We run water, syrup and rinse lines in drinks and pharmaceutical plants, and our fitters need a small shut-off valve that one person can set by hand.
We want a design for a sanitary butterfly valve with clamp ends and a locking handle, carried by the pipe alone.

1. Ends: 3/4 inch clamp ferrules to ASME BPE type A / DIN 32676 series C: rim 25 mm, back tapered 20 degrees, bore 15.75 mm, tube 19.05 mm. The gasket is 21.8 mm outside, with its bead on a 20.3 mm circle.
2. Room: at most 75 mm between end faces. Nothing further than 85 mm from the pipe's axis along the handle's turning axis. The handle may sweep 160 mm from that axis, including any movement that frees it.
3. Mass: at most 1.4 kg.
4. Pressure: the lines are rated 10 bar. It must shut tight with flow from either side, and stand a vacuum of -0.8 bar.
5. Contents: water-based liquids from -10 °C, steam at 121 °C, and cleaning with 2% caustic soda or nitric acid at 80 °C. No oils.
6. Hygiene: wetted metal Ra 0.8 µm or finer, with no screws or threads in the liquid.
7. Handling: a quarter turn, locking at open, shut and one throttled place. One hand frees and turns it, with at most 40 N to free it. A push of 70 N at the very end of the handle must bend nothing.
8. Flow: when open, at least 40% of the pipe's bore area stays free.
9. Service: fitters renew the seal on site about once a year, with ordinary hand tools.
10. Volume and cost: 5,000 a year, at a factory cost of no more than 60 euros each.

## Design

## What the line and the hand ask for

At 10 bar, a disc 16.5 mm across takes 1.0 × π/4 × 16.5² = 214 N. If liquid reaches a 28 mm seat pocket, it parts the body with 1.0 × π/4 × 28² = 616 N.

The hand is the harder load. I put the knob's tip 138 mm from the stem's axis, so 70 N gives 70 × 0.138 = 9.7 N m. I size the drive for 9.8 N m. A 4 mm pull takes the tip to 142 mm, inside the 160 mm allowed; there the push gives 9.9 N m, for which I size the stem's flats and which the torque test must cover.

## Keeping screws out of the liquid

A disc with its stems in one piece leaves no joint between them in the flow, but it can't enter a one-piece body. The body therefore splits across the pipe, and the seat is trapped between the halves.

| Choice | Taken | Alternative | Why the alternative loses |
|---|---|---|---|
| Body | Two bolted halves | One piece, disc screwed to a stem | Screws in the liquid |
| Body blank | Forging | 80 mm bar | A 36 mm length weighs 1.45 kg and the half about 0.4 kg: some 1 kg of 316 chips each |
| Lock | Rod pulled across the stem | Pull knob on the stem's axis | A 30 mm knob above a 70 mm hub reaches 100 mm; 85 is allowed |
| Lock | The same | Notched plate and trigger | Open notches and a pivot to wash |
| Bushes | PTFE lined, stainless back | Acetal | Unsuited to steam at 121 °C |
| Seat rubber | EPDM | Nitrile | Ages quickly in steam |

The halves are identical. Turned over about the stem, the pattern of channels and holes falls on itself, so one set of dies and fixtures makes 10,000 pieces a year. A solid cylinder 79 mm across and 68 mm long would weigh about 2.7 kg. I keep the full diameter only in two 10 mm flanges and step and cone the rest down to the 19.05 mm neck.

## Sealing round a disc that also has stems

The flanges meet metal to metal, which fixes the squeeze: the 18 mm seat closes to 2 × 8.1 = 16.2 mm, or 10%. Lips in ring grooves are meant to hold it against vacuum, still to be tested. Rubber changes shape but hardly volume, so its back tapers and leaves room to swell when hot.

The spherical rim is 16.5 mm in a moulded bore of 15.75 mm, a squeeze of 0.375 mm a side. At the stems, round shoulders press 0.4 mm into flat pads. These blend into the bore with R 4, because the sealing band would gap at a sharp crease. The 10 mm stem necks run in 9.2 mm holes.

The plate is 3.5 mm thick, a compromise between flow and strength:

- **Flow:** the bore between the shoulders is 146 mm². Less 35 for the plate and 8 for its blends, 103 mm² stays free, which is 53% of 195. Clamping pushes the rubber inward, and I estimate 45% when hot.
- **Strength:** if the rim takes all the friction, about 70% of the torque crosses the weakest section, 2.5 mm from the centre, where the blends have only begun. Shear is 6,900 / (0.286 × 15.7 × 3.58²) = 120 MPa, equivalent to 208 MPa in tension, before pressure adds bending. Annealed 316 yields at 205 MPa cold and lower when hot, so I specify cold-drawn bar; the model names only 316 so far. Before release, the bar's guaranteed yield at 121 °C must be set against shear and pressure bending together.

Pressure loads the bushes lightly: 107 / (12 × 15) = 0.6 MPa.

## A lock inside the handle

The rod crosses a hub on the stem's two flats. Its nose enters one of three holes in a fixed sleeve, at 0, 45 and 90 degrees. The sleeve's two legs straddle the flanges, so it needs no screws of its own. A ledge under the hub stops it lifting by more than 0.3 mm. The edges of its window stop the rod at open and shut.

The nose tip clears the 24 mm bore after about 2.7 mm of pull, and a step in the hub ends the pull at 4 mm. The spring has 1.2 mm wire, an 11.8 mm mean diameter and three active coils: 70,000 × 1.2⁴ / (8 × 11.8³ × 3) = 3.7 N/mm. Compressed from 17 to 12 mm it holds with 18 N, and at full pull with 33 N.

At 9.8 N m:

- **Rod at the hub:** 70 × 126 / 98 = 90 MPa in bending.
- **Nose:** 9,800 / 12.7 = 770 N, or 29 MPa in shear.
- **Stem flats, 9.4 mm apart, at 9.9 N m:** the round core between them alone would see 16 × 9,900 / (π × 9.4³) = 61 MPa in shear. Each flat is 7.4 mm wide and bears on one half, hardest at the edge: 1.5 × 9,900 / (3.7² × 11) = 99 MPa, about half the yield of annealed 304.
- **Sleeve legs:** 9,800 / 16 = 610 N at the edge of each bearing land.

## Materials and processes at 5,000 a year

Only wetted metal is 316. The handle is merely washed, so cheaper 304 serves there.

| Piece | Material | Process | What it asks of the shape |
|---|---|---|---|
| Body half, 2 | 316 | Forged, turned, milled, polished | Draft and stock on the forging; neck turned |
| Disc with stems | 316, cold drawn | Turned from bar, milled, polished | Both journals in one chucking; blends of cutter radius |
| Seat | EPDM | Compression moulded | Cores meet clear of the sealing band |
| Lock sleeve | 304 | Turned from tube, milled, drilled | Window and leg slot open to the ends |
| Hub | 304 | Turned, bored, broached | Chip room behind the socket |
| Pull rod | 304 | Headed wire, turned | Shank stays as drawn |
| Spring | 304, spring hard | Coiled | Clear of solid: 6 mm against 8 |
| Knob | Phenolic | Compression moulded | Parting line through the ribs |
| Knob insert | Brass | Turned | Blind, to keep resin out |

Bought parts are two 12 × 14 × 15 bushes, four M6 × 30 socket screws with nuts, and an M5 × 6 set screw.

## Putting it together

1. Grease the seat and stems with silicone. Work the disc through a stem hole; the hole stretches by about 40%.
2. Slide on the bushes, lay the group in one half, add the other half and tighten the four screws crosswise.
3. Put spring and rod into the hub, and screw on the knob with thread lock.
4. Pull the rod, slide on the sleeve and release the nose in the open hole.
5. Set the disc open and push the handle onto the stem. Tighten the set screw with thread lock through the sleeve's access hole, which lines up only at open. Stem and hub have two flats, which fit only half a turn apart, where the disc lies the same. A square would also fit a quarter turn off, and a fitter who slipped here after a seat change would get a handle that reads shut over an open steam line.
6. Cycle the valve and test it for leaks.

## Check against the brief

| Need | Verdict |
|---|---|
| 1 Ends | Main sizes met: rim 25 mm, back 20 degrees, bore 15.75 mm, neck 19.05 mm; the gasket land (0.8 mm deep) and groove (2.15 mm) are to be checked against the standard and a gauge |
| 2 Room | Met: 68 mm long of 75, 76.6 mm to the knob's ribs of 85, 142 mm sweep when pulled of 160 |
| 3 Mass | Met: two halves of 0.4 kg and 0.4 kg for the rest make about 1.2 kg of 1.4. The pipe alone can carry it: even held at one end only, the neck is bent by the push with 70 × 167 / 361 = 32 MPa, far below yield |
| 4 Pressure, vacuum | To be tested, cold as well, with seats at their loose limits |
| 5 Contents | Materials suit, with margin down to -20 °C and up to 130 °C; seat life to be tested |
| 6 Hygiene | No threads in the liquid: met. Ra 0.8 after polishing is to be measured, above all on the disc's plate and blends, where the model sets no Ra yet |
| 7 Handling | Locks at 0, 45 and 90 degrees, but flow at 45 isn't shown (see below). The spring takes 33 N of the 40; friction on the nose and the effort of turning are to be tested, and so is the 70 N push, for plate and legs above all |
| 8 Flow | 53% as moulded; the clamped 45% is to be tested |
| 9 Service | With the pipe clamps off, one set screw and four screws free the seat; stretching a new one over the disc on site is to be tested |
| 10 Cost | Not costed, so quotes must be added up against 60 euros before release; identical forged halves, stock bushes and 304 outside serve it |

Weak spots, of which the first two stay open:

- The disc plate has little strength in hand, because a thicker one would choke the flow. If the bar's yield falls short, the plate must grow and the flow be worked out again.
- The 45 degree place throttles hard: I estimate 16 mm² free as moulded. Clamped and hot, the rubber takes about as much at open (8% of 195), so this place may close. The gap must be worked out with the seat clamped; if it closes, the middle hole moves nearer to open.
- The nose has only 0.1 mm a side in its hole, so window edges and lock holes must be cut from one location.
- The round rod can spin idly in the hub.

design.py (build123d, millimetres) builds the pieces and their assembly, and ends with product, the parts list, where each made piece names the folder of its shop programs. Its other words: bodies: what moves as one, the first standing still; joins: how the copies of a body hold; joints: a tree, each at 0 in the pose drawn; after: joints that move first; holds_by: the pair that keeps a setting, or hand, or load; stops: copies that meet at the end of a range; springs: their two ends; order: each copy with the way it comes from, and how far; show: about six seconds of the product at work; stands: false if it is held, hung or bolted down; mounted: what a wall, door or bench holds; yearly: how many are made in a year; spec: the ratings, loads, sizes and flows of such a product; aside: pushed off its place meanwhile; tolerances: datums, sizes and fits that matter, by piece.

FILE: design.py
"""Sanitary butterfly valve, 3/4 inch, clamp ends, pull handle. The pipe runs along Z and the stem along X."""
from math import cos, radians, sin, sqrt, tan

from build123d import *


# Ferrule: ASME BPE type A / DIN 32676 series C, 3/4 inch
BORE, NECK_D, FERRULE_D, FERRULE_T = 15.75, 19.05, 25, 3.6
FERRULE_ANGLE = 20  # tapered back for the clamp
GASKET_CIRCLE, GASKET_R = 20.3, 0.8  # the rim centres a gasket 21.8 outside
GASKET_DEPTH, LAND_DEPTH = 2.15, 0.8  # groove floor and sealing land under the rim
LAND_D = GASKET_CIRCLE - 2 * (GASKET_DEPTH - LAND_DEPTH + (sqrt(2) - 1) * GASKET_R)  # the groove's inner flank rises at 45 degrees
EDGE, BREAK, LEAD = 0.5, 0.3, 1  # chamfers

# Body half, from the joint face
BODY_D, FLANGE_T, HALF_L, FLAT_X = 79, 10, 34, 34
BOSS_D, BOSS_Z, CONE_Z, BOSS_FILLET, NECK_FILLET = 51.5, 14, 20.5, 1, 1.6
BOLT_CIRCLE, BOLT_HOLE, BOLTS, BOLT_START = 67, 6.6, 4, 45
POCKET_D, POCKET_Z, LIP_GROOVE_D, LIP_GROOVE_Z = 28, 8.1, 21.8, 11.5  # the seat fills nine tenths of it
CHANNEL_D, CHANNEL_END_R, STEM_EXIT_D = 14, 5, 12.5
STOP_W, STOP_L, STOP_Z, STOP_R = 3.5, 17, 7.3, 1.5  # cross slot whose outer wall stops the bush

# Seat, as moulded: the pocket's wall backs it, so clamping presses its bore onto the disc
SEAT_D, SEAT_W, BACK_W = POCKET_D, 18, 8
LIP_D, LIP_BORE, LIP_W = 26, 22.2, 21  # the back tapers to the lips, which leaves room to swell
SEAT_GRIP, PAD_W = 0.4, 12  # squeeze a side on stems and shoulders; flat pads under the shoulders
PAD_BLEND = 4  # the pads blend into the bore, so the seal runs unbroken from shoulder to rim

# Disc, and ISO 3547 bushes 12 x 14 x 15
BUSH_BORE, BUSH_L, BUSH_X = 12, 15, 12
BUSH_END = BUSH_X + BUSH_L
DISC_D, PLATE_T, PLATE_W, PLATE_BLEND, RIM_R = 16.5, 3.5, 10, 3, 0.6  # the rim is held to 0.05 and polished to Ra 0.8
SHOULDER_X, SEAL_D, SEAL_X = 6.1, 10, 10  # the stems are necked where the seat seals on them
STEM_D, PIVOT_END, STEM_END, DRIVE_AF = BUSH_BORE - 0.05, -26, 49.5, 9.5  # two flats, which fit only half a turn apart
DRIVE_PLAY, DRIVE_LEAD, SOCKET_MOUTH = 0.1, 2, 12
SOCKET_D = STEM_D + DRIVE_PLAY

# Lock sleeve and hub, along the stem from the pipe's axis
SLEEVE_D, SLEEVE_BORE, LEG_X, SLEEVE_END, WINDOW_X = 31, 24, 29, 70, 54
LEG_GAP = 2 * FLANGE_T + 0.15
LEG_LAND, LEG_FLARE = 16, 12  # the legs bear where they are thick and flare clear toward their edges
ROD_X, LOCK_HOLE, SWING, LOCK_STEP = 60, 6, 90, 45
LOCK_ANGLES = range(0, SWING + 1, LOCK_STEP)  # open, throttled and shut
SET_X, SET_ANGLE = 41, 45
HUB_D, HUB_END = SLEEVE_BORE - 0.2, 70.5
HUB_X, SOCKET_L, PILOT_D, PILOT_L = 36, 14, 9.8, 20
LEDGE_BORE, LEDGE_X = 20, HUB_X - 0.3  # the sleeve's ledge under the hub
COLLAR_BORE, SPRING_BORE, SPRING_TOP = 15, 13.5, 7  # stepped cross bore

# Pull rod and knob, from the stem's axis
ROD_D, ROD_PLAY, KNOB_Z = 10, 0.2, 122
COLLAR_D, NOSE_D = COLLAR_BORE - ROD_PLAY, LOCK_HOLE - ROD_PLAY
PULL, COLLAR_TOP, COLLAR_L, COLLAR_FACE_D = 4, -5, 3.5, 9
COLLAR_Z = -sqrt(SLEEVE_BORE**2 - COLLAR_FACE_D**2) / 2  # the collar rests in the sleeve's bore
NOSE_Z, NOSE_TAPER = -14.5, 1
THREAD_D, THREAD_PITCH, THREAD_L = 8, 1.25, 13  # M8
UNDERCUT_D, UNDERCUT_L = 6.2, 2.5  # the thread ends in an undercut
KNOB_D, KNOB_FLAT = 32, 14.5
RIBS, RIB_D, RIB_L, SEAM = 60, 1.2, 3.5, 0.2
ROD_SHOULDER = KNOB_Z - KNOB_FLAT
INSERT_D, INSERT_L, INSERT_THREAD, INSERT_CORE, INSERT_HOLE_L = 12, 21, 15.5, 6.8, 18
WAIST_D, WAIST_W, RELIEF_D, RELIEF_L = 10.5, 3, 8.6, 3
SPRING_D, SPRING_WIRE, SPRING_COILS, SPRING_FREE = 13, 1.2, 3, 17
SPRING_L = SPRING_TOP - COLLAR_TOP

# ISO 4762 M6x30, ISO 4032 M6, ISO 4026 M5x6
SCREW_D, SCREW_L, HEAD_D, HEAD_H, KEY, KEY_DEPTH = 6, 30, 10, 6, 5, 3.3  # the shortest stock length that fills the nut
KNURLS, KNURL_W, KNURL_L = 40, 0.3, 4
NUT_AF, NUT_H = 10, 5.2
SET_D, SET_L, SET_KEY = 5, 6, 2.5

BASE = (Align.CENTER, Align.CENTER, Align.MIN)
BOLT_PLACES = PolarLocations(BOLT_CIRCLE / 2, BOLTS, BOLT_START).locations


def nose_way(angle):
    """Where the rod's nose points when the handle is swung by this angle."""
    return Vector(0, -sin(radians(angle)), -cos(radians(angle)))


def radial(x, angle):
    """A plane on the stem's axis that looks along nose_way."""
    return Plane((x, 0, 0), x_dir=(1, 0, 0), z_dir=nose_way(angle))


def flats(across):
    """A point on each of the two drive flats, beyond the set screw."""
    return [list(radial(SET_X, SET_ANGLE + turn).from_local_coords((SET_D, across / 4, across / 2)))
            for turn in (0, 180)]


def corners(sketch, *points):
    return [sketch.vertices().sort_by_distance(point)[0] for point in points]


def body_section():
    """Half section of a body half, as radius and height."""
    rim, boss, neck, ferrule, bore = BODY_D / 2, BOSS_D / 2, NECK_D / 2, FERRULE_D / 2, BORE / 2
    back = HALF_L - FERRULE_T
    neck_top = back - (ferrule - neck) * tan(radians(FERRULE_ANGLE))
    with BuildSketch(mode=Mode.PRIVATE) as section:
        Polygon((POCKET_D / 2, 0), (rim, 0), (rim, FLANGE_T), (boss, FLANGE_T), (boss, BOSS_Z), (neck, CONE_Z),
                (neck, neck_top), (ferrule, back), (ferrule, HALF_L), (bore, HALF_L), (bore, POCKET_Z),
                (POCKET_D / 2, POCKET_Z), align=None)
        fillet(corners(section, (neck, CONE_Z), (neck, neck_top)), NECK_FILLET)
        fillet(corners(section, (boss, FLANGE_T)), BOSS_FILLET)
        fillet(corners(section, (boss, BOSS_Z)), EDGE)
        chamfer(corners(section, (rim, FLANGE_T), (POCKET_D / 2, 0)), EDGE)
        chamfer(corners(section, (rim, 0), (ferrule, HALF_L), (bore, POCKET_Z)), BREAK)
    return section.sketch


def gasket_section():
    """The gasket's room in the ferrule, as radius and height: sunk land, groove and standing rim."""
    wall, land, floor = GASKET_CIRCLE / 2 + GASKET_R, HALF_L - LAND_DEPTH, HALF_L - GASKET_DEPTH
    with BuildSketch(mode=Mode.PRIVATE) as section:
        with BuildLine():
            root = CenterArc((GASKET_CIRCLE / 2, floor + GASKET_R), GASKET_R, 225, 135)
            Polyline(root @ 1, (wall, HALF_L - BREAK), (wall + BREAK, HALF_L), (0, HALF_L), (0, land), (LAND_D / 2, land), root @ 0)
        make_face()
    return section.sketch


def make_body_half():
    section, gasket = body_section(), gasket_section()
    with BuildPart() as body:
        with BuildSketch(Plane.XZ):
            add(section)
            add(gasket, mode=Mode.SUBTRACT)
        revolve()
        with BuildSketch():  # ring groove for the seat's lip
            Circle(POCKET_D / 2)
            Circle(LIP_GROOVE_D / 2, mode=Mode.SUBTRACT)
        extrude(amount=LIP_GROOVE_Z, mode=Mode.SUBTRACT)
        chamfer(body.edges().sort_by_distance((0, LIP_GROOVE_D / 2, POCKET_Z))[0], BREAK)
        with BuildSketch(Plane.XZ):  # flat for the sleeve, with its chamfer
            Polygon((FLAT_X, 0), (BODY_D, 0), (BODY_D, FLANGE_T), (FLAT_X - EDGE, FLANGE_T),
                    (FLAT_X, FLANGE_T - EDGE), align=None)
        extrude(amount=BODY_D / 2, both=True, mode=Mode.SUBTRACT)
        with BuildSketch():  # half-round channel for the bushes, blind behind the short stem
            RectangleRounded(2 * (BUSH_END - STOP_W + CHANNEL_END_R), CHANNEL_D, CHANNEL_END_R)
            Rectangle(BODY_D, STEM_EXIT_D, align=(Align.MIN, Align.CENTER))
            split(bisect_by=Plane.XZ)
        revolve(axis=Axis.X, mode=Mode.SUBTRACT)
        with BuildSketch():  # square shoulders behind the bushes
            with GridLocations(2 * BUSH_END - STOP_W, 0, 2, 1):
                RectangleRounded(STOP_W, STOP_L, STOP_R)
        extrude(amount=STOP_Z, mode=Mode.SUBTRACT)
        with Locations(*BOLT_PLACES):
            Hole(BOLT_HOLE / 2)
    return body.part


def stem_section(under=0):
    """Half section of both stems along X, made smaller by so much a side."""
    stem, seal = STEM_D / 2 - under, SEAL_D / 2 - under
    return [(PIVOT_END, 0), (STEM_END, 0), (STEM_END, stem), (BUSH_X, stem), (SEAL_X, seal),
            (-SEAL_X, seal), (-BUSH_X, stem), (PIVOT_END, stem)]


def make_seat():
    bore, face, tip, pad = BORE / 2, SEAT_W / 2, LIP_W / 2, SHOULDER_X - SEAT_GRIP
    ramp = bore + EDGE - pad
    with BuildPart() as seat:
        with BuildSketch(Plane.XZ) as section:
            Polygon((bore, 0), (SEAT_D / 2, 0), (SEAT_D / 2, BACK_W / 2), (LIP_D / 2, tip), (LIP_BORE / 2, tip),
                    (LIP_BORE / 2, face), (bore, face), align=None)
            fillet(corners(section, (LIP_D / 2, tip), (LIP_BORE / 2, tip)), EDGE)
            chamfer(corners(section, (bore, face)), EDGE)  # closes up when clamped
            mirror(about=Plane.XZ)
        revolve()
        with BuildSketch(Plane.XZ):  # the two pads, which run out into the bore at 45 degrees
            Polygon((pad, PAD_W / 2), (pad, -PAD_W / 2), (pad + ramp, -PAD_W / 2 - ramp), (pad + ramp, PAD_W / 2 + ramp), align=None)
            mirror(about=Plane.YZ)
        extrude(amount=bore, both=True)
        fillet(seat.edges().filter_by(Axis.Z).filter_by_position(Axis.X, -SHOULDER_X, SHOULDER_X), PAD_BLEND)
        with BuildSketch():  # stem holes, recessed for the bushes
            Polygon(*stem_section(SEAT_GRIP), align=None)
            with GridLocations(BUSH_X + BUSH_END, 0, 2, 1):
                Rectangle(BUSH_L, CHANNEL_D / 2, align=(Align.CENTER, Align.MIN))
        revolve(axis=Axis.X, mode=Mode.SUBTRACT)
    return seat.part


def make_bush():
    with BuildPart() as bush:  # as clamped, without its butt joint
        Cylinder(CHANNEL_D / 2, BUSH_L, align=BASE)
        chamfer(bush.edges().filter_by(GeomType.CIRCLE), BREAK)
        Hole(BUSH_BORE / 2)
    return bush.part


def make_disc():
    with BuildPart() as disc:
        Sphere(DISC_D / 2, rotation=(0, 90, 0))
        with BuildSketch():  # two hollows leave the plate, with a spherical rim, between two round shoulders
            with GridLocations(0, PLATE_T + DISC_D, 1, 2):
                RectangleRounded(PLATE_W, DISC_D, PLATE_BLEND)
        extrude(amount=DISC_D, both=True, mode=Mode.SUBTRACT)
        rim = disc.faces().filter_by(GeomType.SPHERE).edges()
        fillet([edge for edge in rim if abs(edge.center().Y) > RIM_R], RIM_R)
        Box(2 * SHOULDER_X, 2 * DISC_D, 2 * DISC_D, mode=Mode.INTERSECT)
        with BuildSketch() as stems:  # without the centre hole in the drive end
            Polygon(*stem_section(), align=None)
            chamfer(corners(stems, (PIVOT_END, STEM_D / 2)), LEAD)
            chamfer(corners(stems, (STEM_END, STEM_D / 2)), DRIVE_LEAD)
            Rectangle(2 * SHOULDER_X, DISC_D, mode=Mode.SUBTRACT)
        revolve(axis=Axis.X)
        with BuildSketch(Plane.YZ.offset(HUB_X)):  # two drive flats, one toward the set screw
            Circle(STEM_D)
            Rectangle(3 * STEM_D, DRIVE_AF - DRIVE_PLAY, rotation=-SET_ANGLE, mode=Mode.SUBTRACT)
        extrude(amount=STEM_END - HUB_X, mode=Mode.SUBTRACT)
    return disc.part


def leg_face():
    """The inner face of one leg, as y and z."""
    rise = (SLEEVE_D - LEG_LAND) / 2 * tan(radians(LEG_FLARE))
    return [(SLEEVE_D / 2, LEG_GAP / 2 + rise), (LEG_LAND / 2, LEG_GAP / 2),
            (-LEG_LAND / 2, LEG_GAP / 2), (-SLEEVE_D / 2, LEG_GAP / 2 + rise)]


def make_lock_sleeve():
    with BuildPart() as gap:  # between the two legs that straddle the flanges
        with BuildSketch(Plane.YZ):
            Polygon(*leg_face(), *[(-y, -z) for y, z in leg_face()], align=None)
        extrude(amount=FLAT_X)
        fillet([edge for edge in gap.edges().group_by(Axis.X)[-1] if abs(edge.center().Z) > EDGE], EDGE)
    with BuildPart() as sleeve:
        with BuildSketch(Plane.YZ.offset(LEG_X)):
            Circle(SLEEVE_D / 2)
            Circle(LEDGE_BORE / 2, mode=Mode.SUBTRACT)
        extrude(amount=SLEEVE_END - LEG_X)
        with Locations(Plane.YZ.offset(LEDGE_X)):
            Cylinder(SLEEVE_BORE / 2, SLEEVE_END - LEDGE_X, align=BASE, mode=Mode.SUBTRACT)
        chamfer(sleeve.faces().sort_by(Axis.X)[0].outer_wire().edges(), BREAK)
        chamfer(sleeve.faces().sort_by(Axis.X)[-1].outer_wire().edges(), LEAD)
        chamfer(sleeve.faces().sort_by(Axis.X)[-1].inner_wires()[0].edges(), BREAK)
        add(gap.part, mode=Mode.SUBTRACT)
        with BuildSketch(Plane.YZ.offset(WINDOW_X)):  # the window's edges stop the rod at open and shut
            with Locations((-ROD_D / 2, -ROD_D / 2)):
                Rectangle(SLEEVE_D, SLEEVE_D, align=Align.MIN)
        extrude(amount=SLEEVE_END - WINDOW_X, mode=Mode.SUBTRACT)
        with Locations(*[radial(ROD_X, angle) for angle in LOCK_ANGLES], radial(SET_X, SET_ANGLE)):
            Cylinder(LOCK_HOLE / 2, SLEEVE_D, align=BASE, mode=Mode.SUBTRACT)
    return sleeve.part


def make_hub():
    with BuildPart() as hub:
        with Locations(Plane.YZ.offset(HUB_X)):
            Cylinder(HUB_D / 2, HUB_END - HUB_X, align=BASE)
            chamfer(hub.edges().filter_by(GeomType.CIRCLE), EDGE)
            Cylinder(PILOT_D / 2, PILOT_L, align=BASE, mode=Mode.SUBTRACT)
            Cone(SOCKET_MOUTH / 2, 0, SOCKET_MOUTH / 2, align=BASE, mode=Mode.SUBTRACT)  # leads the stem in
        with BuildSketch(Plane.YZ.offset(HUB_X)):  # round socket with two flats
            Circle(SOCKET_D / 2)
            Rectangle(3 * STEM_D, DRIVE_AF, rotation=-SET_ANGLE, mode=Mode.INTERSECT)
        extrude(amount=SOCKET_L, mode=Mode.SUBTRACT)
        for d, top in (ROD_D + ROD_PLAY, HUB_D / 2), (SPRING_BORE, SPRING_TOP), (COLLAR_BORE, COLLAR_TOP + PULL):
            with Locations(radial(ROD_X, 0).offset(-top)):  # rod guide, spring room, and the collar's room and stop
                Cylinder(d / 2, 2 * HUB_D, align=BASE, mode=Mode.SUBTRACT)
        with Locations(radial(SET_X, SET_ANGLE)):
            Cylinder(SET_D / 2, HUB_D, align=BASE, mode=Mode.SUBTRACT)
    return hub.part


def make_pull_rod():
    nose, collar, tip = NOSE_D / 2, COLLAR_D / 2, ROD_SHOULDER + THREAD_L
    with BuildPart() as rod:
        with BuildSketch(Plane.XZ) as section:
            Polygon((0, NOSE_Z), (nose - EDGE, NOSE_Z), (nose, NOSE_Z + NOSE_TAPER), (nose, COLLAR_Z),
                    (COLLAR_FACE_D / 2, COLLAR_Z), (collar, COLLAR_TOP - COLLAR_L), (collar, COLLAR_TOP),
                    (ROD_D / 2, COLLAR_TOP), (ROD_D / 2, ROD_SHOULDER), (UNDERCUT_D / 2, ROD_SHOULDER),
                    (UNDERCUT_D / 2, tip), (0, tip), align=None)
            fillet(corners(section, (ROD_D / 2, COLLAR_TOP), (collar, COLLAR_TOP)), BREAK)
        revolve()
        with Locations((0, 0, ROD_SHOULDER + UNDERCUT_L)):
            Cylinder(THREAD_D / 2, THREAD_L - UNDERCUT_L, align=BASE)
        chamfer(rod.edges().sort_by(Axis.Z)[-1], LEAD)
    return rod.part


def insert_blank():
    with BuildPart(mode=Mode.PRIVATE) as blank:
        with BuildSketch(Plane.XZ):
            Rectangle(INSERT_D / 2, INSERT_L, align=Align.MIN)
            with Locations((WAIST_D / 2, INSERT_L / 2)):  # waist and knurl key it in the resin; the knurl is left plain
                Rectangle(INSERT_D, WAIST_W, align=(Align.MIN, Align.CENTER), mode=Mode.SUBTRACT)
        revolve()
    return blank.part


def make_knob_insert():
    blank = insert_blank()
    with BuildPart() as insert:
        add(blank)
        Cylinder(INSERT_CORE / 2, INSERT_HOLE_L, align=BASE, mode=Mode.SUBTRACT)
        Cylinder(THREAD_D / 2, INSERT_THREAD, align=BASE, mode=Mode.SUBTRACT)
        Cylinder(RELIEF_D / 2, RELIEF_L, align=BASE, mode=Mode.SUBTRACT)  # seats on the mould's pin and keeps resin from the thread
    return insert.part


def make_knob():
    room = insert_blank()
    with BuildPart() as rib:
        with BuildSketch(Plane.XZ):
            SlotOverall(RIB_L, RIB_D, rotation=90)
            split(bisect_by=Plane.ZY)
        revolve()
    with BuildPart() as knob:
        with Locations((0, 0, KNOB_FLAT)):
            Sphere(KNOB_D / 2)
            Cylinder(KNOB_D / 2 + SEAM, SEAM)  # the mould's seam between the ribs
            with PolarLocations(KNOB_D / 2, RIBS, 180 / RIBS):
                add(rib.part)
        split(bisect_by=Plane.XY)
        add(room, mode=Mode.SUBTRACT)
    return knob.part


def make_spring():
    with BuildPart() as spring:  # the coil's envelope at its fitted length
        Cylinder(SPRING_D / 2, SPRING_L, align=BASE)
        Hole(SPRING_D / 2 - SPRING_WIRE)
    return spring.part


def make_body_screw():
    with BuildPart() as screw:
        Cylinder(HEAD_D / 2, HEAD_H, align=BASE)
        fillet(screw.edges().sort_by(Axis.Z)[-1], EDGE)
        with Locations(Plane.YX):
            Cylinder(SCREW_D / 2, SCREW_L, align=BASE)
        chamfer(screw.edges().sort_by(Axis.Z)[0], EDGE)
        with BuildSketch(Plane.XY.offset(HEAD_H)):
            RegularPolygon(KEY / 2, 6, major_radius=False)
        extrude(amount=-KEY_DEPTH, mode=Mode.SUBTRACT)
        with BuildSketch(Plane.XY.offset(HEAD_H / 2)):  # straight knurl
            with PolarLocations(HEAD_D / 2, KNURLS):
                Rectangle(KNURL_W, KNURL_W, rotation=45)
        extrude(amount=KNURL_L / 2, both=True, mode=Mode.SUBTRACT)
    return screw.part


def make_nut():
    with BuildPart() as nut:
        Cylinder(NUT_AF / 2 + LEAD, NUT_H, align=BASE)
        chamfer(nut.edges().filter_by(GeomType.CIRCLE), LEAD)
        with BuildSketch():
            RegularPolygon(NUT_AF / 2, 6, major_radius=False, rotation=30)
        extrude(amount=NUT_H, mode=Mode.INTERSECT)
        Hole(SCREW_D / 2)
    return nut.part


def make_set_screw():
    with BuildPart() as screw:
        with Locations(Plane.YX):
            Cylinder(SET_D / 2, SET_L, align=BASE)
        chamfer(screw.edges().sort_by(Axis.Z)[0], EDGE)
        with BuildSketch():
            RegularPolygon(SET_KEY / 2, 6, major_radius=False)
        extrude(amount=-SET_KEY, mode=Mode.SUBTRACT)
    return screw.part


if __name__ == "__main__":
    centre, over = Pos(0, 0, HALF_L), Rot(180, 0, 0)
    handle = centre * Pos(ROD_X, 0, 0)
    set_top = radial(SET_X, SET_ANGLE).offset((DRIVE_AF - DRIVE_PLAY) / 2 + SET_L).location
    half, bush, screw, nut = make_body_half(), make_bush(), make_body_screw(), make_nut()
    assembly = Compound(children=[
        centre * over * half,  # Body half-1
        centre * half,  # Body half-2
        centre * make_seat(),  # Seat-1
        centre * make_disc(),  # Disc-1
        *[centre * Rot(0, side, 0) * Pos(0, 0, BUSH_X) * bush for side in (90, -90)],  # Bush
        *[centre * place * Pos(0, 0, FLANGE_T) * screw for place in BOLT_PLACES],  # Body screw
        *[centre * place * over * Pos(0, 0, FLANGE_T) * nut for place in BOLT_PLACES],  # Nut
        centre * make_lock_sleeve(),  # Lock sleeve-1
        centre * make_hub(),  # Hub-1
        centre * set_top * make_set_screw(),  # Set screw, thread lock-1
        handle * make_pull_rod(),  # Pull rod-1
        handle * Pos(0, 0, COLLAR_TOP) * make_spring(),  # Spring-1
        handle * Pos(0, 0, ROD_SHOULDER) * make_knob_insert(),  # Knob insert-1
        handle * Pos(0, 0, ROD_SHOULDER) * make_knob(),  # Knob-1
    ])

SET_SCREW = "Set screw, thread lock-1"
JOURNAL_X, SEAL_MID = (BUSH_X + BUSH_END) / 2, (SHOULDER_X + SEAL_X) / 2
PULLED = ["Pull rod-1", "Knob insert-1", "Knob-1"]
product = {
    "name": "Sanitary butterfly valve, 3/4 inch, clamp ends, pull handle",
    "yearly": 5000,
    "pieces": {
        "Body half": {"folder": "body_half", "material": "stainless steel 316", "finish": "stainless steel"},
        "Seat": {"folder": "seat", "material": "rubber EPDM", "finish": "black rubber"},
        "Disc": {"folder": "disc", "material": "stainless steel 316", "finish": "stainless steel"},
        "Bush": {"bought": f"wrapped composite bush {BUSH_BORE} x {CHANNEL_D} x {BUSH_L}, stainless back, PTFE lined",
                 "material": "stainless steel strip with PTFE lining", "finish": "stainless steel", "grams": 4},
        "Lock sleeve": {"folder": "lock_sleeve", "material": "stainless steel 304", "finish": "stainless steel"},
        "Hub": {"folder": "hub", "material": "stainless steel 304", "finish": "stainless steel"},
        "Pull rod": {"folder": "pull_rod", "material": "stainless steel 304", "finish": "stainless steel",
                     "threads": [{"male": True, "d": THREAD_D, "pitch": THREAD_PITCH,
                                  "from": [0, 0, ROD_SHOULDER + UNDERCUT_L], "to": [0, 0, ROD_SHOULDER + THREAD_L]}]},
        "Spring": {"folder": "spring", "material": "stainless steel 304", "finish": "stainless steel"},  # spring-hard wire
        "Knob insert": {"folder": "knob_insert", "material": "brass C360", "finish": "brass",
                        "threads": [{"male": False, "d": THREAD_D, "pitch": THREAD_PITCH,
                                     "from": [0, 0, RELIEF_L], "to": [0, 0, INSERT_THREAD]}]},
        "Knob": {"folder": "knob", "material": "bakelite", "finish": "black plastic"},
        "Body screw": {"bought": f"ISO4762 M{SCREW_D}x{SCREW_L}", "material": "stainless steel 304", "finish": "stainless steel"},
        "Nut": {"bought": f"ISO4032 M{SCREW_D}", "material": "stainless steel 304", "finish": "stainless steel"},
        "Set screw, thread lock": {"bought": f"ISO4026 M{SET_D}x{SET_L}", "material": "stainless steel 304", "finish": "stainless steel"},
    },
    "bodies": {"body": ["Body half-1", "Body half-2"], "stem": ["Disc-1", "Hub-1", SET_SCREW, "Spring-1"], "handle": PULLED},
    "joins": [["Knob-1", "Knob insert-1", "overmould"]],
    "joints": [
        {"name": "swing", "type": "hinge", "on": "body", "moves": "stem", "at": [0, 0, HALF_L], "axis": [-1, 0, 0],
         "range": [0, SWING], "after": {"pull": PULL}, "holds_by": ["Pull rod-1", "Lock sleeve-1"]},
        {"name": "pull", "type": "slide", "on": "stem", "moves": "handle", "at": [ROD_X, 0, HALF_L], "axis": [0, 0, 1],
         "range": [0, PULL]},  # the round rod can also spin idly in the hub
    ],
    "stops": [
        {"joint": "swing", "at": 0, "between": ["Pull rod-1", "Lock sleeve-1"]},
        {"joint": "swing", "at": SWING, "between": ["Pull rod-1", "Lock sleeve-1"]},
        {"joint": "pull", "at": 0, "between": ["Pull rod-1", "Lock sleeve-1"]},
        {"joint": "pull", "at": PULL, "between": ["Pull rod-1", "Hub-1"]},
    ],
    "springs": [{"copy": "Spring-1", "from": ["handle", [ROD_X, 0, HALF_L + COLLAR_TOP]],
                 "to": ["stem", [ROD_X, 0, HALF_L + SPRING_TOP]]}],
    "order": [
        {"group": "trim", "steps": [
            {"put": ["Seat-1"]},
            {"put": ["Disc-1"], "from": [1, 0, 0], "travel": 55},  # greased; the seat's hole stretches over plate and shoulders
            {"put": ["Bush-1"], "from": [1, 0, 0], "travel": 40},
            {"put": ["Bush-2"], "from": [-1, 0, 0], "travel": 20}]},
        # The knob is moulded round its insert, not slid over it
        {"group": "knob", "steps": [{"put": ["Knob insert-1"]}, {"put": ["Knob-1"], "from": [0, 0, 1], "travel": 25}]},
        {"group": "handle", "steps": [
            {"put": ["Hub-1"]},
            {"put": ["Spring-1"], "from": [0, 0, -1], "travel": 25},
            {"put": ["Pull rod-1"], "from": [0, 0, -1], "travel": 135},
            {"put": ["@knob"], "from": [0, 0, 1], "travel": 20},  # screwed on with thread lock
            {"put": ["Lock sleeve-1"], "from": [-1, 0, 0], "travel": 40, "aside": {copy: [0, 0, PULL] for copy in PULLED}}]},
        {"put": ["Body half-1"]},
        {"put": ["@trim"], "from": [0, 0, 1], "travel": 20},
        {"put": ["Body half-2"], "from": [0, 0, 1], "travel": 20},
        {"put": [f"Body screw-{n + 1}" for n in range(BOLTS)], "from": [0, 0, 1], "travel": 60},
        {"put": [f"Nut-{n + 1}" for n in range(BOLTS)], "from": [0, 0, -1], "travel": 30},
        {"put": ["@handle"], "from": [1, 0, 0], "travel": 30},
        {"put": [SET_SCREW], "from": list(nose_way(SET_ANGLE)), "travel": 20},
    ],
    "show": [
        {"move": {"pull": PULL}, "seconds": 0.5}, {"move": {"swing": SWING}, "seconds": 1.5}, {"move": {"pull": 0}, "seconds": 0.4},
        {"move": {"pull": PULL}, "seconds": 0.5}, {"move": {"swing": LOCK_STEP}, "seconds": 0.8}, {"move": {"pull": 0}, "seconds": 0.4},
        {"move": {"pull": PULL}, "seconds": 0.5}, {"move": {"swing": 0}, "seconds": 0.8}, {"move": {"pull": 0}, "seconds": 0.4},
    ],
    "stands": False,
    "mounted": ["Body half-1"],
    "tolerances": {
        "Body half": {"general": "ISO 2768-mK", "datums": [[0, BOLT_CIRCLE / 2, 0], [0, POCKET_D / 2, POCKET_Z / 2]],
                      "features": [{"at": [0, BORE / 2, CONE_Z], "size": "H10", "ra": 0.8},
                                   {"at": [0, POCKET_D / 2, POCKET_Z / 2], "size": "H9"},
                                   {"at": [0, (BORE + LIP_GROOVE_D) / 4, POCKET_Z], "place": 0.05, "ra": 0.8},
                                   {"at": [0, BOLT_CIRCLE / 2, FLANGE_T], "place": 0.03},
                                   {"at": [0, (BORE + LAND_D) / 4, HALF_L - LAND_DEPTH], "place": 0.1, "ra": 0.8},
                                   {"at": [0, GASKET_CIRCLE / 2 + GASKET_R, HALF_L - LAND_DEPTH], "size": "H11", "position": 0.15},
                                   *[{"at": [side * JOURNAL_X, 0, CHANNEL_D / 2], "size": "H8"} for side in (1, -1)]]},
        "Seat": {"datums": [[0, BORE / 2, 1], [0, (BORE + LIP_BORE) / 4, -SEAT_W / 2]],
                 "features": [*[{"at": at, "size": [-0.1, 0.1]} for at in (
                     [0, BORE / 2, 1], [0, SEAT_D / 2, 1], *[[side * SEAL_MID, 0, SEAL_D / 2 - SEAT_GRIP] for side in (1, -1)])],
                     {"at": [0, (BORE + LIP_BORE) / 4, SEAT_W / 2], "place": 0.2}]},
        "Disc": {"general": "ISO 2768-mK", "datums": [[JOURNAL_X, 0, STEM_D / 2]],
                 "features": [*[{"at": [side * x, 0, d / 2], "size": "h8", "ra": 0.8}
                                for x, d in ((JOURNAL_X, STEM_D), (SEAL_MID, SEAL_D)) for side in (1, -1)],
                              *[{"at": at, "place": 0.02} for at in flats(DRIVE_AF - DRIVE_PLAY)]]},
        "Hub": {"general": "ISO 2768-mK", "datums": [[SET_X, 0, HUB_D / 2]],
                "features": [{"at": [SET_X, 0, HUB_D / 2], "size": "h9"},
                             {"at": list(radial(SET_X, SET_ANGLE + 90).from_local_coords((0, 0, SOCKET_D / 2))), "size": "H9"},
                             *[{"at": at, "place": 0.02} for at in flats(DRIVE_AF)]]},
        "Lock sleeve": {"general": "ISO 2768-mK", "datums": [[SET_X, 0, SLEEVE_BORE / 2]],
                        "features": [{"at": [SET_X, 0, SLEEVE_BORE / 2], "size": "H9"},
                                     *[{"at": [(LEG_X + FLAT_X) / 2, LEG_LAND / 4, side * LEG_GAP / 2], "place": 0.03} for side in (1, -1)]]},
        "Pull rod": {"general": "ISO 2768-mK", "datums": [[ROD_D / 2, 0, SPRING_TOP]],
                     "features": [{"at": [d / 2, 0, z], "size": "h10"} for d, z in (
                         (ROD_D, SPRING_TOP), (COLLAR_D, COLLAR_TOP - COLLAR_L / 2), (NOSE_D, COLLAR_Z - NOSE_TAPER))]},
    },
    "spec": {
        "size": [BODY_D / 2 + ROD_X + (KNOB_D + RIB_D) / 2, BODY_D, HALF_L + KNOB_Z + KNOB_D / 2],
        "grams": 1200,
        "use": "wet",
        "celsius": [-20, 130],  # of the liquid; the handle stays cooler
        "mates": [["Body half-1", "ASME BPE clamp ferrule 3/4", [0, 0, 0], [0, 0, -1]],
                  ["Body half-2", "ASME BPE clamp ferrule 3/4", [0, 0, 2 * HALF_L], [0, 0, 1]]],
        "flows": [{"of": "water", "bar": 10, "in": [0, 0, 2], "out": [0, 0, 2 * HALF_L - 2],
                   "open": {"swing": 0}, "shut": {"swing": SWING}, "bore": 6}],  # the open plate splits the bore into two ways this wide
        "work": [{"drive": "swing", "by": "hand", "out": "swing", "travel": SWING, "newtons": 9800}],  # N mm
        "loads": [{"joint": "swing", "newton_metres": 9.8}, {"in": "Body half-1", "bar": 10}, {"in": "Body half-2", "bar": 10}],
    },
}
